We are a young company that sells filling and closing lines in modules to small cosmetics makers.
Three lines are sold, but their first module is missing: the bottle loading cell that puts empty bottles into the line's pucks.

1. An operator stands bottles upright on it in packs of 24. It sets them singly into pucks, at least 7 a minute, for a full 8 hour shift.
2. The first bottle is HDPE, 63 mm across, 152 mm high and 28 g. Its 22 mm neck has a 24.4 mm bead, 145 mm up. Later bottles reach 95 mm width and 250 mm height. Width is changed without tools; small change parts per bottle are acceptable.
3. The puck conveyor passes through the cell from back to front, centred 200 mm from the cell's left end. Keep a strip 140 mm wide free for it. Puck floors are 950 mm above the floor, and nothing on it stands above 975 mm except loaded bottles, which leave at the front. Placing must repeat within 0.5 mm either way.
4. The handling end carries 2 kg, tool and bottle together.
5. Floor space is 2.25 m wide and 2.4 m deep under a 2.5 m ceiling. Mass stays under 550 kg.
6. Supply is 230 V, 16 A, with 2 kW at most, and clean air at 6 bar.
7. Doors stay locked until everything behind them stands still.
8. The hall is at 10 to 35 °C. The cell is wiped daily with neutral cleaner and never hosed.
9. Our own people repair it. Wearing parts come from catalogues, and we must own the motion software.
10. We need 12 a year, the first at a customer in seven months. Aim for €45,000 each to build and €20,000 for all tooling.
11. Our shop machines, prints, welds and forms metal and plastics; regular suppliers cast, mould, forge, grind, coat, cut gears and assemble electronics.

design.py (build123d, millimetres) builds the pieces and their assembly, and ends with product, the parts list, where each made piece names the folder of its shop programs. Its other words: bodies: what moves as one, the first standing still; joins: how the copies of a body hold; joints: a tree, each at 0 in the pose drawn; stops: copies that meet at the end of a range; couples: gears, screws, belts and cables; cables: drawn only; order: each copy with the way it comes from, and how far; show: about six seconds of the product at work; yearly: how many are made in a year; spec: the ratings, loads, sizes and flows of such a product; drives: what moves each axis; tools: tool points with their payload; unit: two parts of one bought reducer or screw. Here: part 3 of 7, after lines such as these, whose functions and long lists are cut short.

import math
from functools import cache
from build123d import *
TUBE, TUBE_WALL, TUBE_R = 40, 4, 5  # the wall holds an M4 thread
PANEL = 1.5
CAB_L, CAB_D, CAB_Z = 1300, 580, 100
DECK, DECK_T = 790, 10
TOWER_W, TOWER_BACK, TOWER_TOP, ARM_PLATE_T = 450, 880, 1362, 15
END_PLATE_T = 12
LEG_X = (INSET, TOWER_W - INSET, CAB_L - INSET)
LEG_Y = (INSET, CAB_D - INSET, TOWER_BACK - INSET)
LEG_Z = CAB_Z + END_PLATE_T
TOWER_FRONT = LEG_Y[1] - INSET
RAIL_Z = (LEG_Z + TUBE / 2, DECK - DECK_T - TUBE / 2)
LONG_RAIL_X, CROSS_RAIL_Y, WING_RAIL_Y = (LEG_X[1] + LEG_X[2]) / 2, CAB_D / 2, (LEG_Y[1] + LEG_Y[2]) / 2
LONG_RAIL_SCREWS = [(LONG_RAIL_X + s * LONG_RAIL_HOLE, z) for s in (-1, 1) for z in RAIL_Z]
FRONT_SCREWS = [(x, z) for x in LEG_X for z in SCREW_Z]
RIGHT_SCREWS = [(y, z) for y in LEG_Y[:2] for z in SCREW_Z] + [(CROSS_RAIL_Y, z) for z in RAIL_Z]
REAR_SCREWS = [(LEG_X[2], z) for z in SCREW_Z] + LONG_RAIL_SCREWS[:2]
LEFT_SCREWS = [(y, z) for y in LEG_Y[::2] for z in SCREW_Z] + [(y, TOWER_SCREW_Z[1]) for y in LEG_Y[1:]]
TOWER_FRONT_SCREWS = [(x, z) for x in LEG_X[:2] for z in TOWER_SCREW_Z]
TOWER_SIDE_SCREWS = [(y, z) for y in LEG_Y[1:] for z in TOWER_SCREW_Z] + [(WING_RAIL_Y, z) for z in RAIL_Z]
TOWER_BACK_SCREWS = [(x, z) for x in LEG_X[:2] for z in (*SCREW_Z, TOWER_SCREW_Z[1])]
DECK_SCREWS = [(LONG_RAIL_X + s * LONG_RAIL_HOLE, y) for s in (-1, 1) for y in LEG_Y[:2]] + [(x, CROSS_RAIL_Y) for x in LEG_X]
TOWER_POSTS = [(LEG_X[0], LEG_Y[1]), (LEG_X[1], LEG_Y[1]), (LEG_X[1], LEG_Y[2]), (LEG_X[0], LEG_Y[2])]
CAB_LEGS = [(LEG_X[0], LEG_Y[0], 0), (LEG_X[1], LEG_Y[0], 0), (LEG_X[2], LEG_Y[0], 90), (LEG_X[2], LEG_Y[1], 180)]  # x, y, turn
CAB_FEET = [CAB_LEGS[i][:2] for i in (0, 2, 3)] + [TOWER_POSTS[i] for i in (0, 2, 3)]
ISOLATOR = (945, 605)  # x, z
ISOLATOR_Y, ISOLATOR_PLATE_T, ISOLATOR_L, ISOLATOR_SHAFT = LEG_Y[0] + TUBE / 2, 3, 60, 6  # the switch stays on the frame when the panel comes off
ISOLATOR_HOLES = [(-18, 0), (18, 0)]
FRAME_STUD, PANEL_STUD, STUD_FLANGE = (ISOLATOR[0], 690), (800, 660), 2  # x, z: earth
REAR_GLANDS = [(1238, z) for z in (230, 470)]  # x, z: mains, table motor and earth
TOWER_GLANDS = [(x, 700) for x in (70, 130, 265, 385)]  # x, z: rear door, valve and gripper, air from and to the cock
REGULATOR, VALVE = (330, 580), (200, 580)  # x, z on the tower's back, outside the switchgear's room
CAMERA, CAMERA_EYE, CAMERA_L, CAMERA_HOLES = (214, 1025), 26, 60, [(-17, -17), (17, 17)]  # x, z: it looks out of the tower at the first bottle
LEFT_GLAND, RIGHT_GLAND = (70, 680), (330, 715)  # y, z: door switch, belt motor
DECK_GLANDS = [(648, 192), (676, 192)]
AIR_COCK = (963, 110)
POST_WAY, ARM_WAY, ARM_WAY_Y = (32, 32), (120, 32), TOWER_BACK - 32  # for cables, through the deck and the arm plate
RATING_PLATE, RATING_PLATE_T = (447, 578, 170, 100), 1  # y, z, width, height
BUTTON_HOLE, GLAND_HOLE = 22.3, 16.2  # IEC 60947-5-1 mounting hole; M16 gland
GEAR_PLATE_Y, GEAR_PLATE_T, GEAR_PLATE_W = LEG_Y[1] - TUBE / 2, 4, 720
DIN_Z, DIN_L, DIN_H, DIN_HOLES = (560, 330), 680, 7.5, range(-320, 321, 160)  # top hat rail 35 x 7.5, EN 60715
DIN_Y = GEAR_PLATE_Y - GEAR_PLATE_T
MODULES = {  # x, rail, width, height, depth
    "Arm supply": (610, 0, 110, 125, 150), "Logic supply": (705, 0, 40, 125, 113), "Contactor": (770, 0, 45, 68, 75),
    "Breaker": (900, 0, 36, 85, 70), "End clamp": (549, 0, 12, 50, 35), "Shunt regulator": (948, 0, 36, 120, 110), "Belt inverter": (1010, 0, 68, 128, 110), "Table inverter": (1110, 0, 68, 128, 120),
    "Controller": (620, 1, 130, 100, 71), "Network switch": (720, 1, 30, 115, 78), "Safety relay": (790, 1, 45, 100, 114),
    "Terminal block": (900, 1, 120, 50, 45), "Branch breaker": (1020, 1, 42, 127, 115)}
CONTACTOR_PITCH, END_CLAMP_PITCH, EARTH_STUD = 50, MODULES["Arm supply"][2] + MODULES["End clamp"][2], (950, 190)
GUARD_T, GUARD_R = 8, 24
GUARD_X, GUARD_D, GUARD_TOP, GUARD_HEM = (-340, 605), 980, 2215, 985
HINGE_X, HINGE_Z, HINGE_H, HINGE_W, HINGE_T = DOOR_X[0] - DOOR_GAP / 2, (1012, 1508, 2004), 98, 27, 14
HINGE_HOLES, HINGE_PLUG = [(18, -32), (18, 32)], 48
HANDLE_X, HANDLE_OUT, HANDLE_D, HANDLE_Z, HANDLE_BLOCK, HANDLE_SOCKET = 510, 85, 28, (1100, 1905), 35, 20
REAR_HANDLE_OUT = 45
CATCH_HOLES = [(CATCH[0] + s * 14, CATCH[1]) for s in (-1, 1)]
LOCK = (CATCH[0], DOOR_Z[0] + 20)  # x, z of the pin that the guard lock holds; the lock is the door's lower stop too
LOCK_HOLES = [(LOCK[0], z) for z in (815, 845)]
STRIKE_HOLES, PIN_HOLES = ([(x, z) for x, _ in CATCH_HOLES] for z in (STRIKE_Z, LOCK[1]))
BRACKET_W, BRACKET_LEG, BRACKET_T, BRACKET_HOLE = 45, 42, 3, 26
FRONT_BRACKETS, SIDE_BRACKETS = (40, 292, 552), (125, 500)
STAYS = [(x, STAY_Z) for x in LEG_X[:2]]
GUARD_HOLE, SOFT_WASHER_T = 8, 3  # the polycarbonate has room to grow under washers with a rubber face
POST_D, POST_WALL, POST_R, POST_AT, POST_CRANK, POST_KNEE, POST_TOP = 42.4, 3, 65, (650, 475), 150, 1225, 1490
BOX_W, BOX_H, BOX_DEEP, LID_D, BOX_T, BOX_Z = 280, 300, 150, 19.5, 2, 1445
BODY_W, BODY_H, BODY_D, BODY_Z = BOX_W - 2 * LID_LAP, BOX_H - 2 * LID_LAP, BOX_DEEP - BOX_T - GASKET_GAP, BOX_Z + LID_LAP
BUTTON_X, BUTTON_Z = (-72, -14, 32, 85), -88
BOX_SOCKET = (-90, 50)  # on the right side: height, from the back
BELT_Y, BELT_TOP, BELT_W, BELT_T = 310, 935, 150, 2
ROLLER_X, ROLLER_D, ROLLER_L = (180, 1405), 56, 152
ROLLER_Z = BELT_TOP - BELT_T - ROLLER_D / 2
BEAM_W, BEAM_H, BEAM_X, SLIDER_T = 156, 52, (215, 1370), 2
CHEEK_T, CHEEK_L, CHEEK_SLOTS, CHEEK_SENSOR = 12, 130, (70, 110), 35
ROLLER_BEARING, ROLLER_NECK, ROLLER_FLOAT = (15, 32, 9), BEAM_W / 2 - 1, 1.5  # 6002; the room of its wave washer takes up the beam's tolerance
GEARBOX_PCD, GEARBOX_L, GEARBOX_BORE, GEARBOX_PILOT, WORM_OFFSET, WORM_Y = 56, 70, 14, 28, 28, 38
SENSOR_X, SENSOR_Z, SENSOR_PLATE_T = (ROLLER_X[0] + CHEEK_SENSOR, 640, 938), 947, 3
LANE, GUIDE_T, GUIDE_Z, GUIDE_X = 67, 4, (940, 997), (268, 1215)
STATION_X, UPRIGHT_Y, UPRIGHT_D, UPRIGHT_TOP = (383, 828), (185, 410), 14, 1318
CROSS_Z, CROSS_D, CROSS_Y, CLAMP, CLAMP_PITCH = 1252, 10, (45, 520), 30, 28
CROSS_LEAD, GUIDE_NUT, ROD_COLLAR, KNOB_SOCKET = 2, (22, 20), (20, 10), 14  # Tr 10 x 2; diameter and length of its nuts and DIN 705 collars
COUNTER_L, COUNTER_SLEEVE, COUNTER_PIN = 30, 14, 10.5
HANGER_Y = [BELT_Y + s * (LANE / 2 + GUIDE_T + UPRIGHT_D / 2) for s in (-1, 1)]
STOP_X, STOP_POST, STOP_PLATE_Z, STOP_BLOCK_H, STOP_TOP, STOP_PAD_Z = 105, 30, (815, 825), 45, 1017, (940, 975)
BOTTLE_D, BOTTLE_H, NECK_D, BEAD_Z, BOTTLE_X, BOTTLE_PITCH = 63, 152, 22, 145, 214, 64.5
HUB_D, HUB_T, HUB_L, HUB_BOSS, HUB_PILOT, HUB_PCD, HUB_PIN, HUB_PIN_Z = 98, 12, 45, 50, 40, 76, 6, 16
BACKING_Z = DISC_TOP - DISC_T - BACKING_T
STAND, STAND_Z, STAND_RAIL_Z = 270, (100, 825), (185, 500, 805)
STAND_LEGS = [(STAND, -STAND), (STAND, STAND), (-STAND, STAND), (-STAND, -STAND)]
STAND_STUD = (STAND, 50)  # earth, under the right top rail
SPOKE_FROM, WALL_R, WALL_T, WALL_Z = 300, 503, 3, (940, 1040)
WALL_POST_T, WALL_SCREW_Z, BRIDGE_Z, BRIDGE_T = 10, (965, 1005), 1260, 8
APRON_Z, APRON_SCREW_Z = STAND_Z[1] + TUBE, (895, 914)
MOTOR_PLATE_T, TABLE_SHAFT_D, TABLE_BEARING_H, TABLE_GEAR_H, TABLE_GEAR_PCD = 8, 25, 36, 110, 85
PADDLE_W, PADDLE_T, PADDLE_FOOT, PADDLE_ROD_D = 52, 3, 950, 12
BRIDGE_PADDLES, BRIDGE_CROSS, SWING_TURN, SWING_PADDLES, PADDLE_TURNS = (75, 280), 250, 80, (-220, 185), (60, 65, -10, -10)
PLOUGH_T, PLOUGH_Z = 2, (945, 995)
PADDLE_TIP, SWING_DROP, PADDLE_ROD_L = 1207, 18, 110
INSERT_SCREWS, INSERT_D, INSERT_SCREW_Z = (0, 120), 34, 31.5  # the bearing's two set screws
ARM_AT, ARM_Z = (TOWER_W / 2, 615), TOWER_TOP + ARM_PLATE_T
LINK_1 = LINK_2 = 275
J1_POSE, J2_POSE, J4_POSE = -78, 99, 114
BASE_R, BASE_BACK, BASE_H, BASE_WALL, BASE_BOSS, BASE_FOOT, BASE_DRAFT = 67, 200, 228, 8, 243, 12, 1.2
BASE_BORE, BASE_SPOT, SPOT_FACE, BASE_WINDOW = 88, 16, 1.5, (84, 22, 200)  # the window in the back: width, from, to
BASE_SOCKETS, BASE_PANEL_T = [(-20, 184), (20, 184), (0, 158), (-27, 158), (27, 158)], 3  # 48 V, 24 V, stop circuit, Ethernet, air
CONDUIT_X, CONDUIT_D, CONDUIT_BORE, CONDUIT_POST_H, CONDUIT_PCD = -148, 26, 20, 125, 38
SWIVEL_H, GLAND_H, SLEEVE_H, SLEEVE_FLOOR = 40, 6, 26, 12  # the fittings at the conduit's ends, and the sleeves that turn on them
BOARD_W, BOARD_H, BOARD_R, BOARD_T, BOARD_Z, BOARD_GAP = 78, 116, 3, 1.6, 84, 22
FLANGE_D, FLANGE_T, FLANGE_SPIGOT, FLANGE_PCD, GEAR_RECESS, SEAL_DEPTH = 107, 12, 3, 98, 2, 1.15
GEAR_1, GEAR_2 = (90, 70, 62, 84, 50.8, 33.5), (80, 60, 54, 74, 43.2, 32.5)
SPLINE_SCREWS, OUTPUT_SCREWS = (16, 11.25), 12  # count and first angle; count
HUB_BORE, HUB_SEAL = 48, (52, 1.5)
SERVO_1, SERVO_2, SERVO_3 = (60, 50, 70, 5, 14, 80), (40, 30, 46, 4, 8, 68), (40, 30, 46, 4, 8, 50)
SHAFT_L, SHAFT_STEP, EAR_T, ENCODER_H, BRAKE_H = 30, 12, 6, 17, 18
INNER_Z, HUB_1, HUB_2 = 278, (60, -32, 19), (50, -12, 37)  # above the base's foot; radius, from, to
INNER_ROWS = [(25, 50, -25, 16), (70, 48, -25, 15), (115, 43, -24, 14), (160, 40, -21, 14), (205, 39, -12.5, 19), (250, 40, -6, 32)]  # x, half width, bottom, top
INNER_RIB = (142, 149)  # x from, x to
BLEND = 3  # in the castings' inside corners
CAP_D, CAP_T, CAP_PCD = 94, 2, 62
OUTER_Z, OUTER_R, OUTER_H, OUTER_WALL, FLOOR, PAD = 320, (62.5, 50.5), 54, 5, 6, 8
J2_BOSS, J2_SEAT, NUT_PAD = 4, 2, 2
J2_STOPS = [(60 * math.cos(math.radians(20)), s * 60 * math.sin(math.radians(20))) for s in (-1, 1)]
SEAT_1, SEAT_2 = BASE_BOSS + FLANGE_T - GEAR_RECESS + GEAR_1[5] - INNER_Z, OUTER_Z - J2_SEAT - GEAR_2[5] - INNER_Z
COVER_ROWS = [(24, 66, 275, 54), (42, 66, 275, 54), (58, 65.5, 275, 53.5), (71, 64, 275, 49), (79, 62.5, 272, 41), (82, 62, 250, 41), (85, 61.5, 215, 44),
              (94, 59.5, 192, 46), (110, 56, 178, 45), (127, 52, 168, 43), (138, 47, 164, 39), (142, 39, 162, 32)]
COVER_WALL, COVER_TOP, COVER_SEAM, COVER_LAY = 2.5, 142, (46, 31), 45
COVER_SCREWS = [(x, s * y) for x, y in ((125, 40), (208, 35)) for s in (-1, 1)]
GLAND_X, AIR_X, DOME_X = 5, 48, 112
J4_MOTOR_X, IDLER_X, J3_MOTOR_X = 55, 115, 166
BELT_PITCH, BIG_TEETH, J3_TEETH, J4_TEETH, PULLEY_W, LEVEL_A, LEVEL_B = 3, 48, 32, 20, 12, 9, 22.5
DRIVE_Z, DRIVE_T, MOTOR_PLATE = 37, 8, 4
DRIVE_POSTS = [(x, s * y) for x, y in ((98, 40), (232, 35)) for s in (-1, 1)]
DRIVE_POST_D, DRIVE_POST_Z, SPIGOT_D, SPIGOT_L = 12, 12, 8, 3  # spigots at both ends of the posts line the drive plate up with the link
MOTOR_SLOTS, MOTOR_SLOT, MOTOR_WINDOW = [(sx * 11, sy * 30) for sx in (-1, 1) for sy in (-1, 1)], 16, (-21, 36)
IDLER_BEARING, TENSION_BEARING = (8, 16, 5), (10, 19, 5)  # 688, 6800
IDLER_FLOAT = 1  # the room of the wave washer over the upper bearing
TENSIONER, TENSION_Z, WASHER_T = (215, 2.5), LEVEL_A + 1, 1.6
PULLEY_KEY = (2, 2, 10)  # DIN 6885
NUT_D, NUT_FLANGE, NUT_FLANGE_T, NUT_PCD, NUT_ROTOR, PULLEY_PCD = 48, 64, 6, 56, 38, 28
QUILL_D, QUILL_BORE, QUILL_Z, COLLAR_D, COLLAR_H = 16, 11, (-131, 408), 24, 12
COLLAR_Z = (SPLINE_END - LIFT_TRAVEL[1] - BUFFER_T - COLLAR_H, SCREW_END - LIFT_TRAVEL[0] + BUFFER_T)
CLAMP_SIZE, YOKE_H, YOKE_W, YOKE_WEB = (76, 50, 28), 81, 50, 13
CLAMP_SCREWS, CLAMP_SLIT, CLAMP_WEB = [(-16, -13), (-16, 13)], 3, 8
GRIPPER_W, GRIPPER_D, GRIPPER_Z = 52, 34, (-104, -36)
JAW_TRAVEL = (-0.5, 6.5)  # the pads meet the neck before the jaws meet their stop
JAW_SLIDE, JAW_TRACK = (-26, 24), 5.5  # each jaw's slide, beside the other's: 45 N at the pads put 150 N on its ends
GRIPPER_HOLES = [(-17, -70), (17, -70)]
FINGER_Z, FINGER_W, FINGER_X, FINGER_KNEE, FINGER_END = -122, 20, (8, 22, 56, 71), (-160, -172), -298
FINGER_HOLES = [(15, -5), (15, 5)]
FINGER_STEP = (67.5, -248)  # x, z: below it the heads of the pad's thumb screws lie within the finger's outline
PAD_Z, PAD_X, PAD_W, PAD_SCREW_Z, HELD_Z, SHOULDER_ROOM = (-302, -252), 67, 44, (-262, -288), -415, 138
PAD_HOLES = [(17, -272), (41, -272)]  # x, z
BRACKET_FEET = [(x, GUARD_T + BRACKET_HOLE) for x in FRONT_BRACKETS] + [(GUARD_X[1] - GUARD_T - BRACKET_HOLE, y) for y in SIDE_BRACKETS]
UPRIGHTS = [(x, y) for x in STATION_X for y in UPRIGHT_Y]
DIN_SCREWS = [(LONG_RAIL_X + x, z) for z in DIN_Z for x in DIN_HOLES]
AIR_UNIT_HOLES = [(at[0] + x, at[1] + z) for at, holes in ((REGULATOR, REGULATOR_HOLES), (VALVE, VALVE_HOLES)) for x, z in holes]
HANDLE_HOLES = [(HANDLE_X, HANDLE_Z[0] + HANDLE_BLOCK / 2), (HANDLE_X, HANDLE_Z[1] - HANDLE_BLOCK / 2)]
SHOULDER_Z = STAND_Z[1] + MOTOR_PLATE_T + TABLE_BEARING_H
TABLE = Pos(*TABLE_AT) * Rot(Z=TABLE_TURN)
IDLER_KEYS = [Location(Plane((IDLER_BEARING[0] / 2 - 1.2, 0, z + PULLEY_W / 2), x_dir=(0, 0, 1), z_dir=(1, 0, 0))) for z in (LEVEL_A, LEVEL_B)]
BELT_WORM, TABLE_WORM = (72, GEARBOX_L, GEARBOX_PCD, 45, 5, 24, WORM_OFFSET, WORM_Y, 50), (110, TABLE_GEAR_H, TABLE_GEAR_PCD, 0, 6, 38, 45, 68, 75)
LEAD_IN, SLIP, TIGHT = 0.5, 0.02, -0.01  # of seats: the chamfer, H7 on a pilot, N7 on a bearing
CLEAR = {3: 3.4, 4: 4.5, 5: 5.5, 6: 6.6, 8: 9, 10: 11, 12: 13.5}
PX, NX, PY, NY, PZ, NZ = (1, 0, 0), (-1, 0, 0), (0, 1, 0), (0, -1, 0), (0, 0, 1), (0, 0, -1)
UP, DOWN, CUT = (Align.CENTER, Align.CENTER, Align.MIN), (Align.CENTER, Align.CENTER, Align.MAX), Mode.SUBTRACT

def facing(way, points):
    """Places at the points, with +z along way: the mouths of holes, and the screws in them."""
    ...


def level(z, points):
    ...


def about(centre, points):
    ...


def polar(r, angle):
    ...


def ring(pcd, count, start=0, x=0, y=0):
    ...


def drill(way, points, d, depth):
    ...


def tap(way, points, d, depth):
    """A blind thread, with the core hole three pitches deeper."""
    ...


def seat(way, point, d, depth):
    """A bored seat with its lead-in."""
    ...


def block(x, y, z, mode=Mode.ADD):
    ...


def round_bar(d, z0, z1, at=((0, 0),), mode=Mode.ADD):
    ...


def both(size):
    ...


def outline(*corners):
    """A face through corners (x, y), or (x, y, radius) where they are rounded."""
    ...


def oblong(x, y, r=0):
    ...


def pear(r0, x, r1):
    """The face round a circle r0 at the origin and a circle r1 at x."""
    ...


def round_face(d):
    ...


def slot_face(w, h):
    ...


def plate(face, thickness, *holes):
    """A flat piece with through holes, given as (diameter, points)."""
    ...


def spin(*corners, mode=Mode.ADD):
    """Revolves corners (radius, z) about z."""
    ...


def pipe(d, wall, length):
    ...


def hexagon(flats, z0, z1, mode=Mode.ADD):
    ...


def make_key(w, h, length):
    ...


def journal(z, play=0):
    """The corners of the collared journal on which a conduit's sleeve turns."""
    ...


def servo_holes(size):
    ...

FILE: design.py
@cache
def make_wave_generator(size, shaft, start):
    end = start + SHAFT_L - SHAFT_STEP + 0.5
    with BuildPart() as wave:
        round_bar(size[4] - 1.7, 3, 11)
        round_bar(shaft + 8, start, end)
        round_bar(shaft, start, end, mode=CUT)
        block((0, 0.64 * shaft + 0.2), both(0.36 * shaft), (start, end), CUT)
    return wave.part


# ================================================================ arm: links
def beam_section(x, half, low, high):
    """Full sides that lean in from the parting at z = 0, and rounded edges."""
    lean = math.tan(math.radians(4))
    side = [(half + lean * low, low, min(7, -low - 1.5)), (half, 0, 15), (half - lean * high, high, 10)]
    return Plane.YZ.offset(x) * outline(*side, *[(-y, z, r) for y, z, r in side[::-1]])


def inner_body(stock=0):
    """The outside of the inner link as it leaves the sand; stock is added to the faces that are machined."""
    with BuildPart() as link:
        loft([beam_section(*row) for row in INNER_ROWS])
        for x, (r, low, high) in ((0, HUB_1), (LINK_1, HUB_2)):
            hub = outline((0, low - stock), (r + 0.03 * (low - stock), low - stock), (r, 0), (r - 0.03 * (high + stock), high + stock), (0, high + stock))
            revolve(Plane((x, 0, 0), x_dir=PX if x else NX, z_dir=NY if x else PY) * hub, Axis((x, 0, 0), PZ))
            fillet(link.edges(Select.NEW), BLEND)
        with Locations((70, 0, HUB_1[1])):  # lug of the shoulder's stop
            Cone(6.5, 7.5, 12, align=UP)
        with Locations((LINK_1 - 60, 0, 15)):  # lug of the elbow's stop
            Cone(7, 5.8, OUTER_Z - INNER_Z - 18, align=UP)
        with Locations((LINK_1, 0, HUB_2[2] + 4)):
            Cone(GEAR_2[0] / 2 - 2, GEAR_2[0] / 2 - 0.8, HUB_2[2] + 4 - SEAT_2 - 5, align=DOWN, mode=CUT)
        fillet(link.edges(Select.LAST).filter_by(GeomType.CIRCLE).sort_by(Axis.Z)[0], BLEND)
    return link.part


def inner_room(plan, low, high):
    """The link is hollow from below: round the shoulder's reducer, and on both sides of a rib."""
    with BuildPart() as room:
        extrude(Pos(Z=low) * plan, high - low, taper=2)
        fillet(room.faces().sort_by(Axis.Z)[-1].edges(), 4)
    return room.part


INNER_ROOMS = [(round_face(FLANGE_D - 2), HUB_1[1] - 3, SEAT_1 - 5), (oblong((83, INNER_RIB[0]), both(66), 10), -30, 8), (oblong((INNER_RIB[1], 206), both(64), 10), -30, 8)]


def make_inner_link():
    with BuildPart() as link:
        add(inner_body())
        add([inner_room(*room) for room in INNER_ROOMS], mode=CUT)
        round_bar(FLANGE_D + 2, HUB_1[1], SEAT_1 - 3, mode=CUT)
        seat(NZ, (0, 0, SEAT_1 - 3), GEAR_1[0] + SLIP, 3)
        round_bar(GEAR_2[0] + 3, SEAT_2 + 3, HUB_2[2], [(LINK_1, 0)], CUT)
        seat(PZ, (LINK_1, 0, SEAT_2 + 3), GEAR_2[0] + SLIP, 3)
        for way, x, z, floor, gear, sunk in ((PZ, 0, HUB_1[2], SEAT_1, GEAR_1, 3.5), (NZ, LINK_1, HUB_2[1], SEAT_2, GEAR_2, 7)):
            drill(way, [(x, 0, z)], HUB_BORE, abs(z - floor))
            for face, other in ((z, floor), (floor, z)):  # for the O-rings under the cap and on the reducer
                round_bar(HUB_SEAL[0] + 2 * HUB_SEAL[1], face, face + math.copysign(SEAL_DEPTH, other - face), [(x, 0)], CUT)
            drill(way, level(z, ring(gear[3], OUTPUT_SCREWS, 0, x)), CLEAR[3], abs(z - floor))
            drill(way, level(z, ring(gear[3], OUTPUT_SCREWS, 0, x)), 6, sunk)
            tap(way, level(z, ring(CAP_PCD, 4, 22.5, x)), 3, 7)
    return link.part


@cache
def make_joint_cap():
    return plate(round_face(CAP_D), CAP_T, (CLEAR[3], ring(CAP_PCD, 4, 22.5)))


OUTER_PADS = [(0, 68), (IDLER_X, 30)]  # x, diameter


def outer_body(stock=0):
    """The outside of the outer link as it leaves the sand; stock is added to the faces that are machined."""
    with BuildPart() as link:
        extrude(Pos(Z=OUTER_H) * pear(OUTER_R[0], LINK_2, OUTER_R[1]), -OUTER_H, taper=3)
        fillet(link.faces().sort_by(Axis.Z)[0].edges(), 11)
        for x, d, drop in ((0, 76, J2_BOSS), (LINK_2, NUT_FLANGE + 6, NUT_PAD)):
            with Locations((x, 0, 1)):
                Cone(d / 2 - 0.1 * (drop + stock + 1), d / 2, drop + stock + 1, align=DOWN)
            fillet(link.edges(Select.NEW), 2)
    return link.part


def outer_room(stock=0):
    with BuildPart() as room:
        extrude(Pos(Z=OUTER_H) * pear(OUTER_R[0] - OUTER_WALL, LINK_2, OUTER_R[1] - OUTER_WALL), FLOOR - OUTER_H, taper=3)
        fillet(room.faces().sort_by(Axis.Z)[0].edges(), 5)
        for x, y, d, top in [(x, 0, d, PAD + stock) for x, d in OUTER_PADS] + [(x, y, 28, DRIVE_POST_Z + SPOT_FACE) for x, y in DRIVE_POSTS]:
            with Locations((x, y, FLOOR - 1)):
                Cone(d / 2, d / 2 - 0.4 * (top - FLOOR + 1), top - FLOOR + 1, align=UP, mode=CUT)
            if not y:
                fillet(room.edges(Select.NEW), 2)
    return room.part


def make_outer_link():
    with BuildPart() as link:
        add(outer_body())
        add(outer_room(), mode=CUT)
        seat(NZ, (0, 0, -J2_BOSS), GEAR_2[1] + SLIP, J2_BOSS - J2_SEAT)
        round_bar(48, -J2_BOSS, SEAL_DEPTH - J2_SEAT, mode=CUT)
        r, low = (SERVO_2[1] + SLIP) / 2, SEAL_DEPTH - J2_SEAT  # the motor's pilot, bored through in line with the reducer's seat
        spin((0, low), (r + LEAD_IN, low), (r, low + LEAD_IN), (r, PAD - LEAD_IN), (r + LEAD_IN, PAD), (0, PAD), mode=CUT)
        drill(PZ, level(PAD, ring(GEAR_2[2], *SPLINE_SCREWS)), CLEAR[3], PAD + J2_SEAT)
        drill(PZ, level(PAD, ring(GEAR_2[2], *SPLINE_SCREWS)), 6, 3.5)
        tap(PZ, level(PAD, servo_holes(SERVO_2)), 4, 5.2)
        drill(NZ, level(0, J2_STOPS), 6, FLOOR)
        seat(PZ, (IDLER_X, 0, PAD), IDLER_BEARING[1] + TIGHT, IDLER_BEARING[2])
        drill(PZ, [(IDLER_X, 0, PAD)], 13, PAD)
        drill(PZ, level(DRIVE_POST_Z + SPOT_FACE, DRIVE_POSTS), DRIVE_POST_D + 1, SPOT_FACE)
        for point in level(DRIVE_POST_Z, DRIVE_POSTS):
            seat(PZ, point, SPIGOT_D + SLIP, SPIGOT_L + 0.5)
        drill(PZ, level(DRIVE_POST_Z, DRIVE_POSTS), 5, DRIVE_POST_Z)
        seat(NZ, (LINK_2, 0, -NUT_PAD), NUT_D + SLIP, NUT_PAD + FLOOR)  # bored in one set-up with the posts' and the idler's seats
        drill(NZ, level(-NUT_PAD, ring(NUT_PCD, 6, 30, LINK_2)), 4, NUT_PAD + FLOOR)
    return link.part


def even(rows, count):
    """Rows at even steps, on curves that pass through the given ones and never overshoot them."""
    steps = [math.dist(a, b) for a, b in zip(rows, rows[1:])]
    rates = [[(v - u) / h for u, v in zip(a, b)] for a, b, h in zip(rows, rows[1:], steps)]
    slopes = [rates[0], *([2 * p * q / (p + q) if p * q > 0 else 0 for p, q in zip(a, b)] for a, b in zip(rates, rates[1:])), rates[-1]]
    for i in range(count):
        s, k = i * sum(steps) / (count - 1), 0
        while k < len(steps) - 1 and s > steps[k]:
            s, k = s - steps[k], k + 1
        t, h = s / steps[k], steps[k]
        yield [(1 + 2 * t) * (1 - t) ** 2 * a + t * (1 - t) ** 2 * h * p + t * t * (3 - 2 * t) * b + t * t * (t - 1) * h * q for a, b, p, q in zip(*rows[k:k + 2], *slopes[k:k + 2])]


def cover_body(wall):
    rows = [(z - wall * (z > 60), r0 - wall, x, r1 - wall) for z, r0, x, r1 in COVER_ROWS]
    return Solid.make_loft([(Pos(Z=z) * pear(r0, x, r1)).outer_wire() for z, r0, x, r1 in even(rows, 24)])


def make_outer_cover():
    shelf, (rear, front) = DRIVE_Z + DRIVE_T, COVER_SEAM
    with BuildPart(mode=Mode.PRIVATE) as room:
        add(cover_body(COVER_WALL))
        round_bar(11, shelf, COVER_TOP, COVER_SCREWS, CUT)  # pillars
    with BuildPart() as cover:
        add(cover_body(0))
        add(room.part, mode=CUT)
        extrude(Plane.XZ * outline((-70, 0), (335, 0), (335, front), (-70, rear)), 80, both=True, mode=CUT)
        round_bar(7.8, shelf + 4, COVER_TOP, COVER_SCREWS, CUT)
        round_bar(CLEAR[4], shelf, shelf + 4, COVER_SCREWS, CUT)
        round_bar(COLLAR_D + 2, 60, COVER_TOP, [(LINK_2, 0)], CUT)
        for x, d in ((GLAND_X, 25.4), (AIR_X, 12.3), (DOME_X, BUTTON_HOLE)):
            drill(PZ, [(x, 0, COVER_TOP)], d, 5)
    with BuildPart() as aslant:  # corner to corner in the printer's room
        add(cover.part.transform_shape(Matrix(Rot(Z=COVER_LAY).wrapped.Transformation())))
    return aslant.part


def make_status_dome():
    with BuildPart() as dome:
        spin((0, -10), (11, -10), (11, 0), (21, 0), (21, 11, 9), (0, 13))
    return dome.part


def make_conduit_gland():
    with BuildPart() as gland:
        spin((CONDUIT_BORE / 2, -9), (12.5, -9), (12.5, 0), (18, 0), (18, GLAND_H), *journal(GLAND_H))
    return gland.part


# ================================================================ arm: quill drive
def pitch_radius(teeth):
    return teeth * BELT_PITCH / (2 * math.pi)


def toothed(teeth):
    """An HTD 3M pulley between flanges, from z = 0."""
    r = pitch_radius(teeth) - 0.38
    round_bar(2 * r, 0, PULLEY_W)
    round_bar(1.8, 1, PULLEY_W - 1, ring(2 * r - 0.7, teeth), CUT)
    round_bar(2 * r + 4, 0, 1)
    round_bar(2 * r + 4, PULLEY_W - 1, PULLEY_W)


def keyed_bore(z0, z1):
    """8 H7, with a DIN 6885 keyway opposite the set screw."""
    round_bar(IDLER_BEARING[0] + SLIP, z0, z1, mode=CUT)
    block((-IDLER_BEARING[0] / 2 - 1, 0), both(PULLEY_KEY[0]), (z0, z1), CUT)


@cache
def make_nut_pulley():
    with BuildPart() as pulley:
        toothed(BIG_TEETH)
        round_bar(QUILL_D + 2, 0, PULLEY_W, mode=CUT)
        drill(PZ, level(PULLEY_W, ring(PULLEY_PCD, 4)), CLEAR[3], PULLEY_W)
        drill(PZ, level(PULLEY_W, ring(PULLEY_PCD, 4)), 6, 6)
    return pulley.part


@cache
def make_pulley(teeth, hub):
    with BuildPart() as pulley:
        toothed(teeth)
        round_bar(16, PULLEY_W, PULLEY_W + hub)
        drill(PX, [(8, 0, PULLEY_W + hub / 2)], 3, 6)
        keyed_bore(0, PULLEY_W + hub)
    return pulley.part


def make_idler_pulley(teeth, low, top):
    """Its nose bears on a bearing's inner ring."""
    with BuildPart() as pulley:
        toothed(teeth)
        round_bar(10.4, low, top)
        drill(PX, [(pitch_radius(teeth), 0, PULLEY_W / 2)], 3, pitch_radius(teeth))
        keyed_bore(low, top)
    return pulley.part


def wrapped(wheels):
    """The face within a belt that runs anticlockwise round wheels (x, y, radius); one on its back has a negative radius."""
    runs = []
    for a, b in zip(wheels, wheels[1:] + wheels[:1]):
        angle = math.degrees(math.atan2(b[1] - a[1], b[0] - a[0]) + math.asin((a[2] - b[2]) / math.dist(a[:2], b[:2])))
        runs.append([Vector(x, y) + Vector(polar(r, angle - 90)) for x, y, r in (a, b)])
    return Face(Wire([edge for (p, q), (after, _) in zip(runs, runs[1:] + runs[:1]) for edge in (Edge.make_line(p, q), Edge.make_tangent_arc(q, q - p, after))]))


def make_timing_belt(teeth, start, end, roller=None):
    """From a small pulley at x = start to a big one at x = end. Its teeth are left out"""
    back, wheels = 1.2, [(x, 0, pitch_radius(n) - 0.38) for x, n in ((start, teeth), (end, BIG_TEETH))]
    if roller:
        wheels.append((*roller, -TENSION_BEARING[1] / 2 - back))
    with BuildPart() as belt:
        extrude(Pos(Z=1.5) * wrapped([(x, y, r + back) for x, y, r in wheels]), PULLEY_W - 3, dir=PZ)
        extrude(wrapped(wheels), PULLEY_W, dir=PZ, mode=CUT)
    return belt.part


def make_tension_post():
    """Its end lies 0.3 within the bearings, so that the washer clamps their inner rings."""
    r, low, seat_top, top = TENSION_BEARING[0] / 2 + 0.003, 0.3, 2 * TENSION_BEARING[2], DRIVE_Z - TENSION_Z  # k5
    with BuildPart() as post:
        spin((0, low), (r - 0.4, low), (r, low + 0.4), (r, seat_top), (6, seat_top), (6, seat_top + 1), (7, seat_top + 1), (7, top), (0, top))
        tap(PZ, [(0, 0, top)], 6, 12)
        tap(NZ, [(0, 0, low)], 4, 6)
    return post.part


def make_idler_shaft():
    r, low, top = IDLER_BEARING[0] / 2 + 0.003, PAD - IDLER_BEARING[2], DRIVE_Z + IDLER_BEARING[2]  # k5
    with BuildPart() as shaft:
        spin((0, low), (r - 0.4, low), (r, low + 0.4), (r, LEVEL_A + PULLEY_W), (5.5, LEVEL_A + PULLEY_W), (5.5, LEVEL_B), (r, LEVEL_B), (r, top - 0.4), (r - 0.4, top), (0, top))
        with Locations(*IDLER_KEYS):
            add(make_key(*PULLEY_KEY), mode=CUT)
    return shaft.part


def make_drive_plate():
    motors = (J4_MOTOR_X, J3_MOTOR_X)
    with BuildPart() as shelf:
        extrude(outline((28, -49, 8), (240, -42), (LINK_2 + 37, -38, 34), (LINK_2 + 37, 38, 34), (240, 42), (28, 49, 8)), DRIVE_T)
        for x in motors:  # each belt is seen and plucked through the window, beside its motor
            extrude(Pos(X=x) * oblong(MOTOR_WINDOW, both(44), 6), DRIVE_T, mode=CUT)
        extrude(Pos(*TENSIONER) * Rot(Z=90) * slot_face(CLEAR[6] + 6, CLEAR[6]), DRIVE_T, dir=PZ, mode=CUT)  # the slot tensions the second belt of J4
        seat(NZ, (IDLER_X, 0, 0), IDLER_BEARING[1] + SLIP, IDLER_BEARING[2] + IDLER_FLOAT)
        drill(NZ, [(IDLER_X, 0, 0)], 13, DRIVE_T)
        seat(NZ, (LINK_2, 0, 0), NUT_D + SLIP, DRIVE_T)
        for point in level(0, DRIVE_POSTS):
            seat(NZ, point, SPIGOT_D + SLIP, SPIGOT_L + 0.5)
        drill(NZ, level(0, DRIVE_POSTS), CLEAR[5], DRIVE_T)
        drill(NZ, level(0, COVER_SCREWS + ring(NUT_PCD, 6, 30, LINK_2) + [(x + u, v) for x in motors for u, v in MOTOR_SLOTS]), 4, DRIVE_T)
    return shelf.part


@cache
def make_drive_post():
    r, top = SPIGOT_D / 2, DRIVE_Z - DRIVE_POST_Z
    low = [(r - 0.3, -SPIGOT_L), (r, 0.3 - SPIGOT_L), (r, 0), (DRIVE_POST_D / 2, 0)]
    with BuildPart() as post:
        spin((2.6, -SPIGOT_L), *low, *[(x, top - z) for x, z in low[::-1]], (2.6, top + SPIGOT_L))
    return post.part


@cache
def make_motor_plate():
    with BuildPart() as slide:
        with BuildSketch():
            RectangleRounded(48, 72, 4)
            Circle(SERVO_3[1] / 2 + 0.1, mode=CUT)
            with Locations(*MOTOR_SLOTS):  # the slots slacken the belt enough to pass the pulley's flange, and tension it
                SlotOverall(MOTOR_SLOT, CLEAR[4], mode=CUT)
        extrude(amount=MOTOR_PLATE)
        drill(PZ, level(MOTOR_PLATE, [(x, -y) for x, y in servo_holes(SERVO_3)]), 4, MOTOR_PLATE)
    return slide.part


def make_nut_housing(z0, z1, flange):
    """The outer ring of a rotary nut's angular bearings."""
    with BuildPart() as housing:
        round_bar(NUT_D, z0, z1)
        round_bar(NUT_FLANGE, flange, flange + NUT_FLANGE_T)
        drill(NZ, level(flange, ring(NUT_PCD, 6, 30)), CLEAR[4], NUT_FLANGE_T)
        round_bar(NUT_ROTOR + 0.06, z0, z1, mode=CUT)
        round_bar(NUT_ROTOR + 4.06, z0 + 4.97, z1 - 4.97, mode=CUT)
    return housing.part


def make_nut_rotor(z0, z1, face, splined):
    with BuildPart() as nut:
        round_bar(NUT_ROTOR, min(z0, face), max(z1, face))
        round_bar(NUT_ROTOR + 4, z0 + 5, z1 - 5)
        round_bar(QUILL_D + 0.05, min(z0, face), max(z1, face), mode=CUT)
        if splined:  # the rows of balls
            round_bar(2.35, z0 + 2, z1, ring(QUILL_D + 0.6, 3, 90))
        drill(PZ if face > z1 else NZ, level(face, ring(PULLEY_PCD, 4)), 3, 8)
    return nut.part


def make_quill():  # its helical ball track is left out
    length = QUILL_Z[1] - QUILL_Z[0]
    with BuildPart() as shaft:
        add(pipe(QUILL_D, (QUILL_D - QUILL_BORE) / 2, length))
        round_bar(2.4, 0, length, ring(QUILL_D + 0.6, 3, 90), CUT)
        for s in (-1, 1):  # the collars' screws stand in these
            drill((s, 0, 0), [(s * QUILL_D / 2, 0, z + COLLAR_H / 2 - QUILL_Z[0]) for z in COLLAR_Z], 4.2, 1)
    return shaft.part


@cache
def make_stop_collar():
    with BuildPart() as collar:
        r, bore = COLLAR_D / 2, QUILL_D / 2 + 0.025
        spin((bore, 0), (r - 0.5, 0), (r, 0.5), (r, COLLAR_H - 0.5), (r - 0.5, COLLAR_H), (bore, COLLAR_H))
        for s in (-1, 1):
            drill((s, 0, 0), [(s * r, 0, COLLAR_H / 2)], 4, 6)
    return collar.part


def make_quill_fitting():
    with BuildPart() as fitting:
        round_bar(QUILL_BORE + 0.04, -10, 0)
        hexagon(13, 0, 5)
        spin((0, 5), (5, 5), (5, 12, 1), (3.5, 12), (3.5, 14), (0, 14))
        round_bar(4.2, -10, 14, mode=CUT)
    return fitting.part


# ================================================================ tool: z = 0 is the end of the quill, the jaws move along x
def make_tool_clamp():
    w, d, h = CLAMP_SIZE
    with BuildPart() as clamp:
        extrude(oblong(both(w), both(d), 6), h)
        seat(PZ, (0, 0, h), QUILL_D, h)  # 16 H7, on the quill's h7 end
        for x in ((0, w / 2), (-w / 2, -QUILL_D / 2 - CLAMP_WEB)):  # the halves hinge on the web between the slits
            block(x, both(CLAMP_SLIT), (0, h), CUT)
        drill(PZ, level(h, CLAMP_SCREWS), CLEAR[5], h)
        drill(PZ, level(h, CLAMP_SCREWS), 10, 6)
        drill(NY, [(20, -d / 2, h / 2)], CLEAR[6], d / 2)
        drill(NY, [(20, -d / 2, h / 2)], 11, 12)
        drill(PY, [(20, d / 2, h / 2)], 6, d / 2)
    return clamp.part


def make_tool_yoke():
    """Its top is z = 0."""
    with BuildPart() as yoke:
        block(both(YOKE_W), both(YOKE_W), (-YOKE_H, 0))
        extrude(Plane.YZ * oblong(both(GRIPPER_D + 0.1), (-YOKE_H - 10, -YOKE_WEB), 7), YOKE_W, both=True, mode=CUT)
        drill(PZ, [(0, 0, 0)], QUILL_BORE, YOKE_WEB + 2)
        drill(PZ, level(0, CLAMP_SCREWS), 5, YOKE_WEB + 5)
        for s in (-1, 1):
            drill((0, s, 0), [(x, s * YOKE_W / 2, z) for x, z in GRIPPER_HOLES], CLEAR[5], 10)
    return yoke.part


def make_gripper_body():
    low, top = GRIPPER_Z
    with BuildPart() as body:
        extrude(Pos(Z=low) * oblong(both(GRIPPER_W), both(GRIPPER_D), 3), top - low)
        block(both(68), both(24), (low - 11, low))
        for s in (-1, 1):
            for w, z in ((5.06, low - 11), (9.06, low - 7.03)):  # a jaw's T-slot, with its ends
                block([s * (x + travel) for x, travel in zip(JAW_SLIDE, JAW_TRAVEL)], [s * JAW_TRACK + y for y in both(w)], (z, low - 2.97), CUT)
            drill((0, s, 0), [(x, s * GRIPPER_D / 2, low + 11) for x in both(26)], 5, 2)  # the screws of its levers
            drill((0, s, 0), [(x, s * GRIPPER_D / 2, z) for x, z in GRIPPER_HOLES], 5, 10)
        with Locations(*facing(PX, [(GRIPPER_W / 2, 0, low + 8)])):  # push-in fitting
            Cylinder(4.5, 10, align=UP)
    return body.part

@cache
def make_gripper_jaw():
    low = GRIPPER_Z[0]
    with BuildPart() as jaw:
        block(JAW_SLIDE, [JAW_TRACK + y for y in both(9)], (low - 7, low - 3))
        block(JAW_SLIDE, [JAW_TRACK + y for y in both(5)], (low - 11, low - 3))
        block((6, 24), [JAW_TRACK + y for y in both(5)], (low - 12, low - 3))
        block((6, 24), both(FINGER_W), (FINGER_Z, low - 11.3))
        drill(NZ, level(FINGER_Z, FINGER_HOLES), 4, 6.5)
    return jaw.part


@cache
def make_finger():
    """It lies on its side: y is the tool's z."""
    (a, b, c, d), (upper, lower), (face, step) = FINGER_X, FINGER_KNEE, FINGER_STEP
    with BuildPart() as finger:
        extrude(outline((a, FINGER_Z), (a, lower, 2), (c, lower, 5), (c, FINGER_END), (face, FINGER_END, 2), (face, step, 2), (d, step, 1), (d, upper, 8), (b, upper, 5), (b, FINGER_Z)), FINGER_W / 2, both=True)
        drill(NY, [(x, lower, z) for x, z in FINGER_HOLES], CLEAR[4], FINGER_Z - lower)
        drill(NY, [(x, lower, z) for x, z in FINGER_HOLES], 7.5, 20)
        drill(PX, [(face, y, 0) for y in PAD_SCREW_Z], CLEAR[4], face - c)
    return finger.part


@cache
def make_jaw_pad():
    low, top = PAD_Z
    with BuildPart() as pad:
        extrude(Pos(Z=low) * oblong((1, PAD_X), both(PAD_W), 2), top - low)
        extrude(Pos(Z=low) * oblong((FINGER_X[2], PAD_X + 20), both(FINGER_W + 14), 6.5), top - low, mode=CUT)
        round_bar(NECK_D, low, top, mode=CUT)
        round_bar(NECK_D + 4, HELD_Z + BEAD_Z, top, mode=CUT)  # the neck's bead lies on this ledge
        round_bar(BOTTLE_D + 3, low, HELD_Z + SHOULDER_ROOM, mode=CUT)
        tap(PX, [(FINGER_X[2], 0, z) for z in PAD_SCREW_Z], 4, 13)
        for s in (-1, 1):
            drill((0, s, 0), [(x, s * PAD_W / 2, z) for x, z in PAD_HOLES], 5, 6)
    return pad.part


# ================================================================ where the pieces stand
XZ, YZ, FLIP = Plane.XZ.location, Plane.YZ.location, Rot(180, 0, 0)


def frame(origin, x, z):
    return Location(Plane(origin, x_dir=x, z_dir=z))


def within(outer, places):
    return [outer * at for at in places]


def on_front(y, points, way=NY):
    return facing(way, [(x, y, z) for x, z in points])


def on_side(x, points, way=PX):
    return facing(way, [(x, y, z) for y, z in points])


def on_top(z, points, way=PZ):
    return facing(way, level(z, points))


def sunk(places, depth):
    return [at * Pos(Z=-depth) for at in places]


BRIDGE = TABLE * Rot(Z=-45) * Pos(Z=BRIDGE_Z)
SWING = BRIDGE * Pos(BRIDGE_CROSS, 0, -SWING_DROP) * Rot(Z=SWING_TURN)
PADDLES = [bar * Pos(X=x) * Rot(Z=turn) for bar, x, turn in zip((BRIDGE, BRIDGE, SWING, SWING), BRIDGE_PADDLES + SWING_PADDLES, PADDLE_TURNS)]
PADDLE_EDGES = [at * Pos(PADDLE_W / 2, -(PADDLE_ROD_D + PADDLE_T) / 2, PLOUGH_Z[0] - at.position.Z) for at in PADDLES]
WALL_POSTS = [TABLE * Rot(Z=a) * Pos(WALL_R + WALL_T, 0, STAND_Z[1]) for a in (-45, 135, 45, 225)]
WALL_NUTS = [at * nut for at in WALL_POSTS for nut in on_side(WALL_POST_T, [(0, z - STAND_Z[1]) for z in WALL_SCREW_Z])]
APRON_SCREWS = [at * screw for at in WALL_POSTS[:2] for screw in on_side(WALL_POST_T, [(0, z - STAND_Z[1]) for z in APRON_SCREW_Z])]
TABLE_SHAFT = TABLE * Pos(Z=SHOULDER_Z) * Rot(Z=90)
TABLE_HUB = TABLE_SHAFT * Pos(Z=BACKING_Z - HUB_L - SHOULDER_Z)
TABLE_BEARING = TABLE * Pos(Z=STAND_Z[1] + MOTOR_PLATE_T)
INSERT_MOUTHS = [Rot(Z=a) * on_side(INSERT_D / 2, [(0, INSERT_SCREW_Z)])[0] for a in INSERT_SCREWS]
TABLE_GEAR = TABLE * frame((0, 0, STAND_Z[1]), PY, NZ)
TABLE_DRIVE = TABLE_GEAR * frame((-TABLE_WORM[6], -TABLE_WORM[8], TABLE_WORM[7]), NX, PY)
BEAM_Y = (BELT_Y - BEAM_W / 2, BELT_Y + BEAM_W / 2)
ROLLERS = [Pos(x, BELT_Y, ROLLER_Z) * XZ for x in ROLLER_X]
ROLLER_BEARINGS = [[at * Pos(Z=z) for z in (ROLLER_NECK, -ROLLER_NECK - ROLLER_BEARING[2])] for at in ROLLERS]
CHEEKS = [frame((ROLLER_X[0], BEAM_Y[0] - CHEEK_T, ROLLER_Z), PX, PY), frame((ROLLER_X[0], BEAM_Y[1] + CHEEK_T, ROLLER_Z), PX, NY), frame((ROLLER_X[1], BEAM_Y[1] + CHEEK_T, ROLLER_Z), NX, NY)]
DRIVE_CHEEK = frame((ROLLER_X[1], BEAM_Y[0] - CHEEK_T, ROLLER_Z), NX, PY)
BELT_GEAR = ROLLERS[1] * Pos(Z=BEAM_W / 2 + CHEEK_T)
BELT_DRIVE = Pos(ROLLER_X[1] - WORM_OFFSET, BEAM_Y[0] - CHEEK_T - WORM_Y, ROLLER_Z - BELT_WORM[8]) * Rot(Z=-35)
SENSOR_PLATES = [Pos(x, BEAM_Y[0] - CHEEK_T * (x == SENSOR_X[0]), ROLLER_Z) * XZ for x in SENSOR_X]
PHOTOCELLS = [at * Pos(0, SENSOR_Z - ROLLER_Z, SENSOR_PLATE_T) for at in SENSOR_PLATES]
CROSS_CLAMPS = [Pos(x, y, CROSS_Z) for x, y in UPRIGHTS]
NUT_CLAMPS = [Pos(x + 2 * CLAMP_PITCH, y, CROSS_Z) * Rot(Z=180) for x in STATION_X for y in HANGER_Y]
CROSS_RODS = [Pos(x + CLAMP_PITCH, CROSS_Y[0], CROSS_Z) * Rot(X=-90) for x in STATION_X]
KNOBS, COUNTERS = ([Pos(x + CLAMP_PITCH, y, CROSS_Z) * XZ for x in STATION_X] for y in (CROSS_Y[0], UPRIGHT_Y[0] - CLAMP / 2))
KNOB_MOUTH, SLEEVE_MOUTH = on_side(9, [(0, 0), (0, COUNTER_L + 4.5)])
ROD_COLLARS = [at * Pos(Z=UPRIGHT_Y[1] - ROD_COLLAR[1] / 2 + y - CROSS_Y[0]) for at in CROSS_RODS for y in both(CLAMP + ROD_COLLAR[1] + 0.1)]
COLLAR_MOUTH, = on_side(ROD_COLLAR[0] / 2, [(0, ROD_COLLAR[1] / 2)])
REAR_GUIDE = Pos(0, BELT_Y + LANE / 2, GUIDE_Z[0])
STOP = Pos(STOP_X, BELT_Y, STOP_PLATE_Z[1])
BOX = Pos(POST_AT[0] + POST_CRANK, POST_AT[1] + BOX_DEEP / 2, BOX_Z + BOX_H / 2) * XZ
FACE = BOX * Pos(Z=BOX_DEEP)
CONTROLS = [FACE * Pos(x, BUTTON_Z) for x in BUTTON_X]
BOX_SIDE = within(BOX, on_side(BODY_W / 2, [BOX_SOCKET]))
DOOR_SIDES = [(0, GUARD_T, NY, PY), (GUARD_D, GUARD_D - GUARD_T, PY, NY)]  # front and rear: y of the outer and the inner face, the ways out and in
HINGES = [Pos(HINGE_X, -HINGE_T, z) for z in HINGE_Z] + [Pos(HINGE_X, GUARD_D + HINGE_T, z) * FLIP for z in HINGE_Z]
HINGE_SCREWS = [at for _, y, _, way in DOOR_SIDES for at in on_front(y, [(HINGE_X + s * u, z + v) for s in (-1, 1) for z in HINGE_Z for u, v in HINGE_HOLES], way)]
HANDLE_SCREWS = [at for _, y, _, way in DOOR_SIDES for at in on_front(y, HANDLE_HOLES, way)]
HANDLE_Y = (-HANDLE_OUT, GUARD_D + REAR_HANDLE_OUT)
LOCKS = [frame((LOCK[0], y, LOCK[1]), x, way) for (_, y, _, way), x in zip(DOOR_SIDES, (NX, PX))]
FITTING_SCREWS = on_front(0, CATCH_HOLES) + [at for y, _, way, _ in DOOR_SIDES for at in on_front(y, LOCK_HOLES, way)]
STRIKE_SCREWS = on_front(0, STRIKE_HOLES) + [at for y, _, way, _ in DOOR_SIDES for at in on_front(y, PIN_HOLES, way)]
GUARD_SCREWS = on_front(0, [(x, DECK + BRACKET_HOLE) for x in FRONT_BRACKETS]) + on_side(GUARD_X[1], [(y, DECK + BRACKET_HOLE) for y in SIDE_BRACKETS]) + on_front(GUARD_D, STAYS, PY)
GLANDS = on_front(CAB_D, REAR_GLANDS, PY) + on_side(0, [LEFT_GLAND], NX) + on_side(CAB_L, [RIGHT_GLAND]) + on_front(TOWER_BACK, TOWER_GLANDS, PY)
WELD_STUDS = on_front(ISOLATOR_Y, [FRAME_STUD]) + on_front(PANEL, [PANEL_STUD], PY) + within(TABLE, on_top(STAND_RAIL_Z[2] - TUBE / 2, [STAND_STUD], NZ))
EARTH_LUGS = on_front(DIN_Y, [EARTH_STUD]) + sunk(WELD_STUDS, -STUD_FLANGE)
MODULE = {name: Pos(size[0], DIN_Y - DIN_H, DIN_Z[size[1]]) * XZ for name, size in MODULES.items()}
BASE = Pos(*ARM_AT, ARM_Z) * Rot(Z=-90)
BASE_PANEL = BASE * frame((-BASE_BACK, 0, 0), NY, NX)
SOCKETS = within(BASE_PANEL, on_top(BASE_PANEL_T, BASE_SOCKETS))
RACK = [BASE * frame((-BASE_BACK + i * (BOARD_GAP + BOARD_T), 0, BOARD_Z), PY, PX) for i in range(5)]
FLANGE = BASE * Pos(Z=BASE_BOSS)
J1_GEAR, J1_MOTOR = FLANGE * Pos(Z=FLANGE_T - GEAR_RECESS), FLANGE * Pos(Z=-FLANGE_SPIGOT)
INNER = BASE * Rot(Z=J1_POSE) * Pos(Z=INNER_Z)
OUTER = INNER * Pos(LINK_1, 0, OUTER_Z - INNER_Z) * Rot(Z=J2_POSE)
J2_GEAR, J2_MOTOR = OUTER * Pos(Z=-J2_SEAT) * Rot(Z=90) * FLIP, OUTER * Pos(Z=PAD) * Rot(Z=90) * FLIP
CAPS = [INNER * Pos(Z=HUB_1[2]), INNER * Pos(LINK_1, 0, HUB_2[1] - CAP_T)]
HUB_SEALS = [INNER * Pos(x, 0, z + s * (SEAL_DEPTH - HUB_SEAL[1] / 2)) for x, z, s in ((0, SEAT_1, 1), (LINK_1, SEAT_2, -1), (0, HUB_1[2], -1), (LINK_1, HUB_2[1], 1))]
SWIVEL = BASE * Pos(CONDUIT_X, 0, BASE_H + 2 + CONDUIT_POST_H - 12)
SWIVEL_MOUTHS = on_front(-16, [(0, 6)]) + on_front(16, [(0, 6)], PY)
J3_MOTOR, J4_MOTOR = (OUTER * Pos(x, 0, DRIVE_Z + DRIVE_T + MOTOR_PLATE) * FLIP for x in (J3_MOTOR_X, J4_MOTOR_X))
IDLER, NUT = OUTER * Pos(IDLER_X, 0), OUTER * Pos(LINK_2, 0)
IDLER_BEARINGS = [IDLER * Pos(Z=PAD - IDLER_BEARING[2]), IDLER * Pos(Z=DRIVE_Z)]
TENSION = OUTER * Pos(*TENSIONER, TENSION_Z)
TENSION_BEARINGS = [TENSION, TENSION * Pos(Z=TENSION_BEARING[2])]
ROLL = NUT * Rot(Z=J4_POSE)
NUT_PULLEYS = [ROLL * Pos(Z=LEVEL_A), NUT * Pos(Z=LEVEL_B + PULLEY_W) * FLIP]
COLLARS = [ROLL * Pos(Z=z) for z in COLLAR_Z]
TOOL = ROLL * Pos(Z=QUILL_Z[0])
JAWS = [TOOL, TOOL * Rot(Z=180)]
ROOF = OUTER * Pos(Z=COVER_TOP)

PLACES = {
    # cabinet
    "Cabinet leg": [Pos(x, y, LEG_Z) * Rot(Z=a) for x, y, a in CAB_LEGS],
    "Tower post": [Pos(x, y, LEG_Z) * Rot(Z=90 * i) for i, (x, y) in enumerate(TOWER_POSTS)],
    "Long rail": [Pos(LONG_RAIL_X, y, z) * YZ for y in LEG_Y[:2] for z in RAIL_Z],
    "Bay rail": [Pos(TOWER_W / 2, y, z) * YZ for y in LEG_Y for z in RAIL_Z],
    "Cross rail": [Pos(x, CROSS_RAIL_Y, z) * XZ for x in LEG_X for z in RAIL_Z],
    "Wing rail": [Pos(x, WING_RAIL_Y, z) * XZ for x in LEG_X[:2] for z in RAIL_Z],
    "Tube end": [Pos(x, y, CAB_Z) for x, y in CAB_FEET] + [Pos(x, y, TOWER_TOP - END_PLATE_T) for x, y in TOWER_POSTS] + [TABLE * Pos(x, y, STAND_Z[0] - END_PLATE_T) for x, y in STAND_LEGS],
    "Floor sheet": [Pos(Z=LEG_Z - PANEL)],
    "Foot": [Pos(x, y) for x, y in CAB_FEET] + [TABLE * Pos(x, y) for x, y in STAND_LEGS],
    "Foot nut": [Pos(x, y, CAB_Z - 6) for x, y in CAB_FEET] + [TABLE * Pos(x, y, STAND_Z[0] - END_PLATE_T - 6) for x, y in STAND_LEGS],
    "Deck": [Pos(Z=DECK - DECK_T)],
    "Deck screw": on_top(DECK, DECK_SCREWS),
    "Deck nut": on_top(DECK - DECK_T - TUBE, DECK_SCREWS, NZ),
    "Deck grommet": on_top(DECK - DECK_T, [POST_AT], NZ),
    "Arm plate": [Pos(Z=TOWER_TOP)],
    "Arm plate screw": on_top(ARM_Z, TOWER_POSTS),
    "Arm grommet": [Pos(ARM_AT[0], ARM_WAY_Y, ARM_Z)],
    "Front panel": [Pos(Y=PANEL) * XZ],
    "Right panel": [Pos(X=CAB_L - PANEL) * YZ],
    "Rear panel": [Pos(Y=CAB_D) * XZ],
    "Left panel": [YZ],
    "Tower front": [Pos(Y=TOWER_FRONT + PANEL) * XZ],
    "Tower side": [Pos(X=TOWER_W - PANEL) * YZ],
    "Tower back": [Pos(Y=TOWER_BACK) * XZ],
    "Panel screw": on_front(0, FRONT_SCREWS) + on_side(CAB_L, RIGHT_SCREWS) + on_front(CAB_D, REAR_SCREWS, PY) + on_side(0, LEFT_SCREWS, NX) + on_front(TOWER_FRONT, TOWER_FRONT_SCREWS) + on_side(TOWER_W, TOWER_SIDE_SCREWS) + on_front(TOWER_BACK, TOWER_BACK_SCREWS, PY),
    "Rating plate": [Pos(CAB_L, *RATING_PLATE[:2]) * YZ],
    "Isolator knob": [Pos(ISOLATOR[0], 0, ISOLATOR[1]) * XZ],
    "Isolator nut": on_front(PANEL, [ISOLATOR], PY),
    "Isolator plate": [Pos(Y=ISOLATOR_Y + ISOLATOR_PLATE_T) * XZ],
    "Isolator": [Pos(ISOLATOR[0], ISOLATOR_Y + ISOLATOR_PLATE_T, ISOLATOR[1]) * XZ],
    "Isolator screw": on_front(ISOLATOR_Y, about(ISOLATOR, ISOLATOR_HOLES)),
    "Cable gland": GLANDS,
    "Deck gland": on_top(DECK, DECK_GLANDS),
    "Gland nut": sunk(GLANDS, PANEL + 5) + sunk(on_top(DECK, DECK_GLANDS), DECK_T + 5),
    "Air cock knob": on_top(DECK, [AIR_COCK]),
    "Air cock": on_top(DECK - DECK_T, [AIR_COCK]),
    "Air regulator": [frame((REGULATOR[0], TOWER_BACK, REGULATOR[1]), NX, PY)],
    "Gripper valve": [frame((VALVE[0], TOWER_BACK, VALVE[1]), NX, PY)],
    "Air unit screw": on_front(TOWER_BACK - PANEL, AIR_UNIT_HOLES),
    "Camera": [Pos(CAMERA[0], TOWER_FRONT + PANEL, CAMERA[1]) * XZ],
    "Camera screw": on_front(TOWER_FRONT, about(CAMERA, CAMERA_HOLES)),
    # switchgear
    "Gear plate": [Pos(Y=GEAR_PLATE_Y) * XZ],
    "Earth stud": on_front(GEAR_PLATE_Y, [EARTH_STUD], PY),
    "Earth weld stud": WELD_STUDS,
    "Earth lug": EARTH_LUGS,
    "Earth nut": sunk(EARTH_LUGS, -1),
    "Gear plate screw": on_front(DIN_Y, LONG_RAIL_SCREWS),
    "Top hat rail": [Pos(LONG_RAIL_X, DIN_Y, z) * XZ for z in DIN_Z],
    "Top hat screw": on_front(DIN_Y - 1, DIN_SCREWS),
    "Arm supply": [MODULE["Arm supply"]],
    "Logic supply": [MODULE["Logic supply"]],
    "Contactor": [MODULE["Contactor"] * Pos(X=i * CONTACTOR_PITCH) for i in (0, 1)],
    "Breaker": [MODULE["Breaker"]],
    "End clamp": [MODULE["End clamp"] * Pos(X=i * END_CLAMP_PITCH) for i in (0, 1)],
    "Shunt regulator": [MODULE["Shunt regulator"]],
    "Belt inverter": [MODULE["Belt inverter"]],
    "Table inverter": [MODULE["Table inverter"]],
    "Controller": [MODULE["Controller"]],
    "Network switch": [MODULE["Network switch"]],
    "Safety relay": [MODULE["Safety relay"]],
    "Terminal block": [MODULE["Terminal block"]],
    "Branch breaker": [MODULE["Branch breaker"]],
    # guard
    "Guard front": [Pos(Y=GUARD_T) * XZ],
    "Guard corner": [Pos(GUARD_X[1] - GUARD_R, GUARD_R, DECK) * Rot(Z=-90)],
    "Guard right": [Pos(X=GUARD_X[1] - GUARD_T) * YZ],
    "Guard left": [Pos(X=GUARD_X[0]) * YZ],
    "Guard back": [Pos(Y=GUARD_D) * XZ],
    "Guard roof": [Pos(Z=GUARD_TOP - GUARD_T)],
    "Guard bracket": [Pos(x, GUARD_T, DECK) * Rot(Z=90) for x in FRONT_BRACKETS] + [Pos(GUARD_X[1] - GUARD_T, y, DECK) * Rot(Z=180) for y in SIDE_BRACKETS],
    "Bracket screw": on_top(DECK + BRACKET_T, BRACKET_FEET),
    "Guard washer": GUARD_SCREWS,
    "Guard screw": sunk(GUARD_SCREWS, -SOFT_WASHER_T),
    "Guard nut": [at * FLIP for at in sunk(GUARD_SCREWS[:5], GUARD_T + BRACKET_T)],
    "Guard stay": on_front(TOWER_BACK - PANEL, STAYS, PY),
    "Stay screw": on_front(LEG_Y[2] - TUBE / 2, STAYS),
    "Door": [Pos(Y=GUARD_T) * XZ],
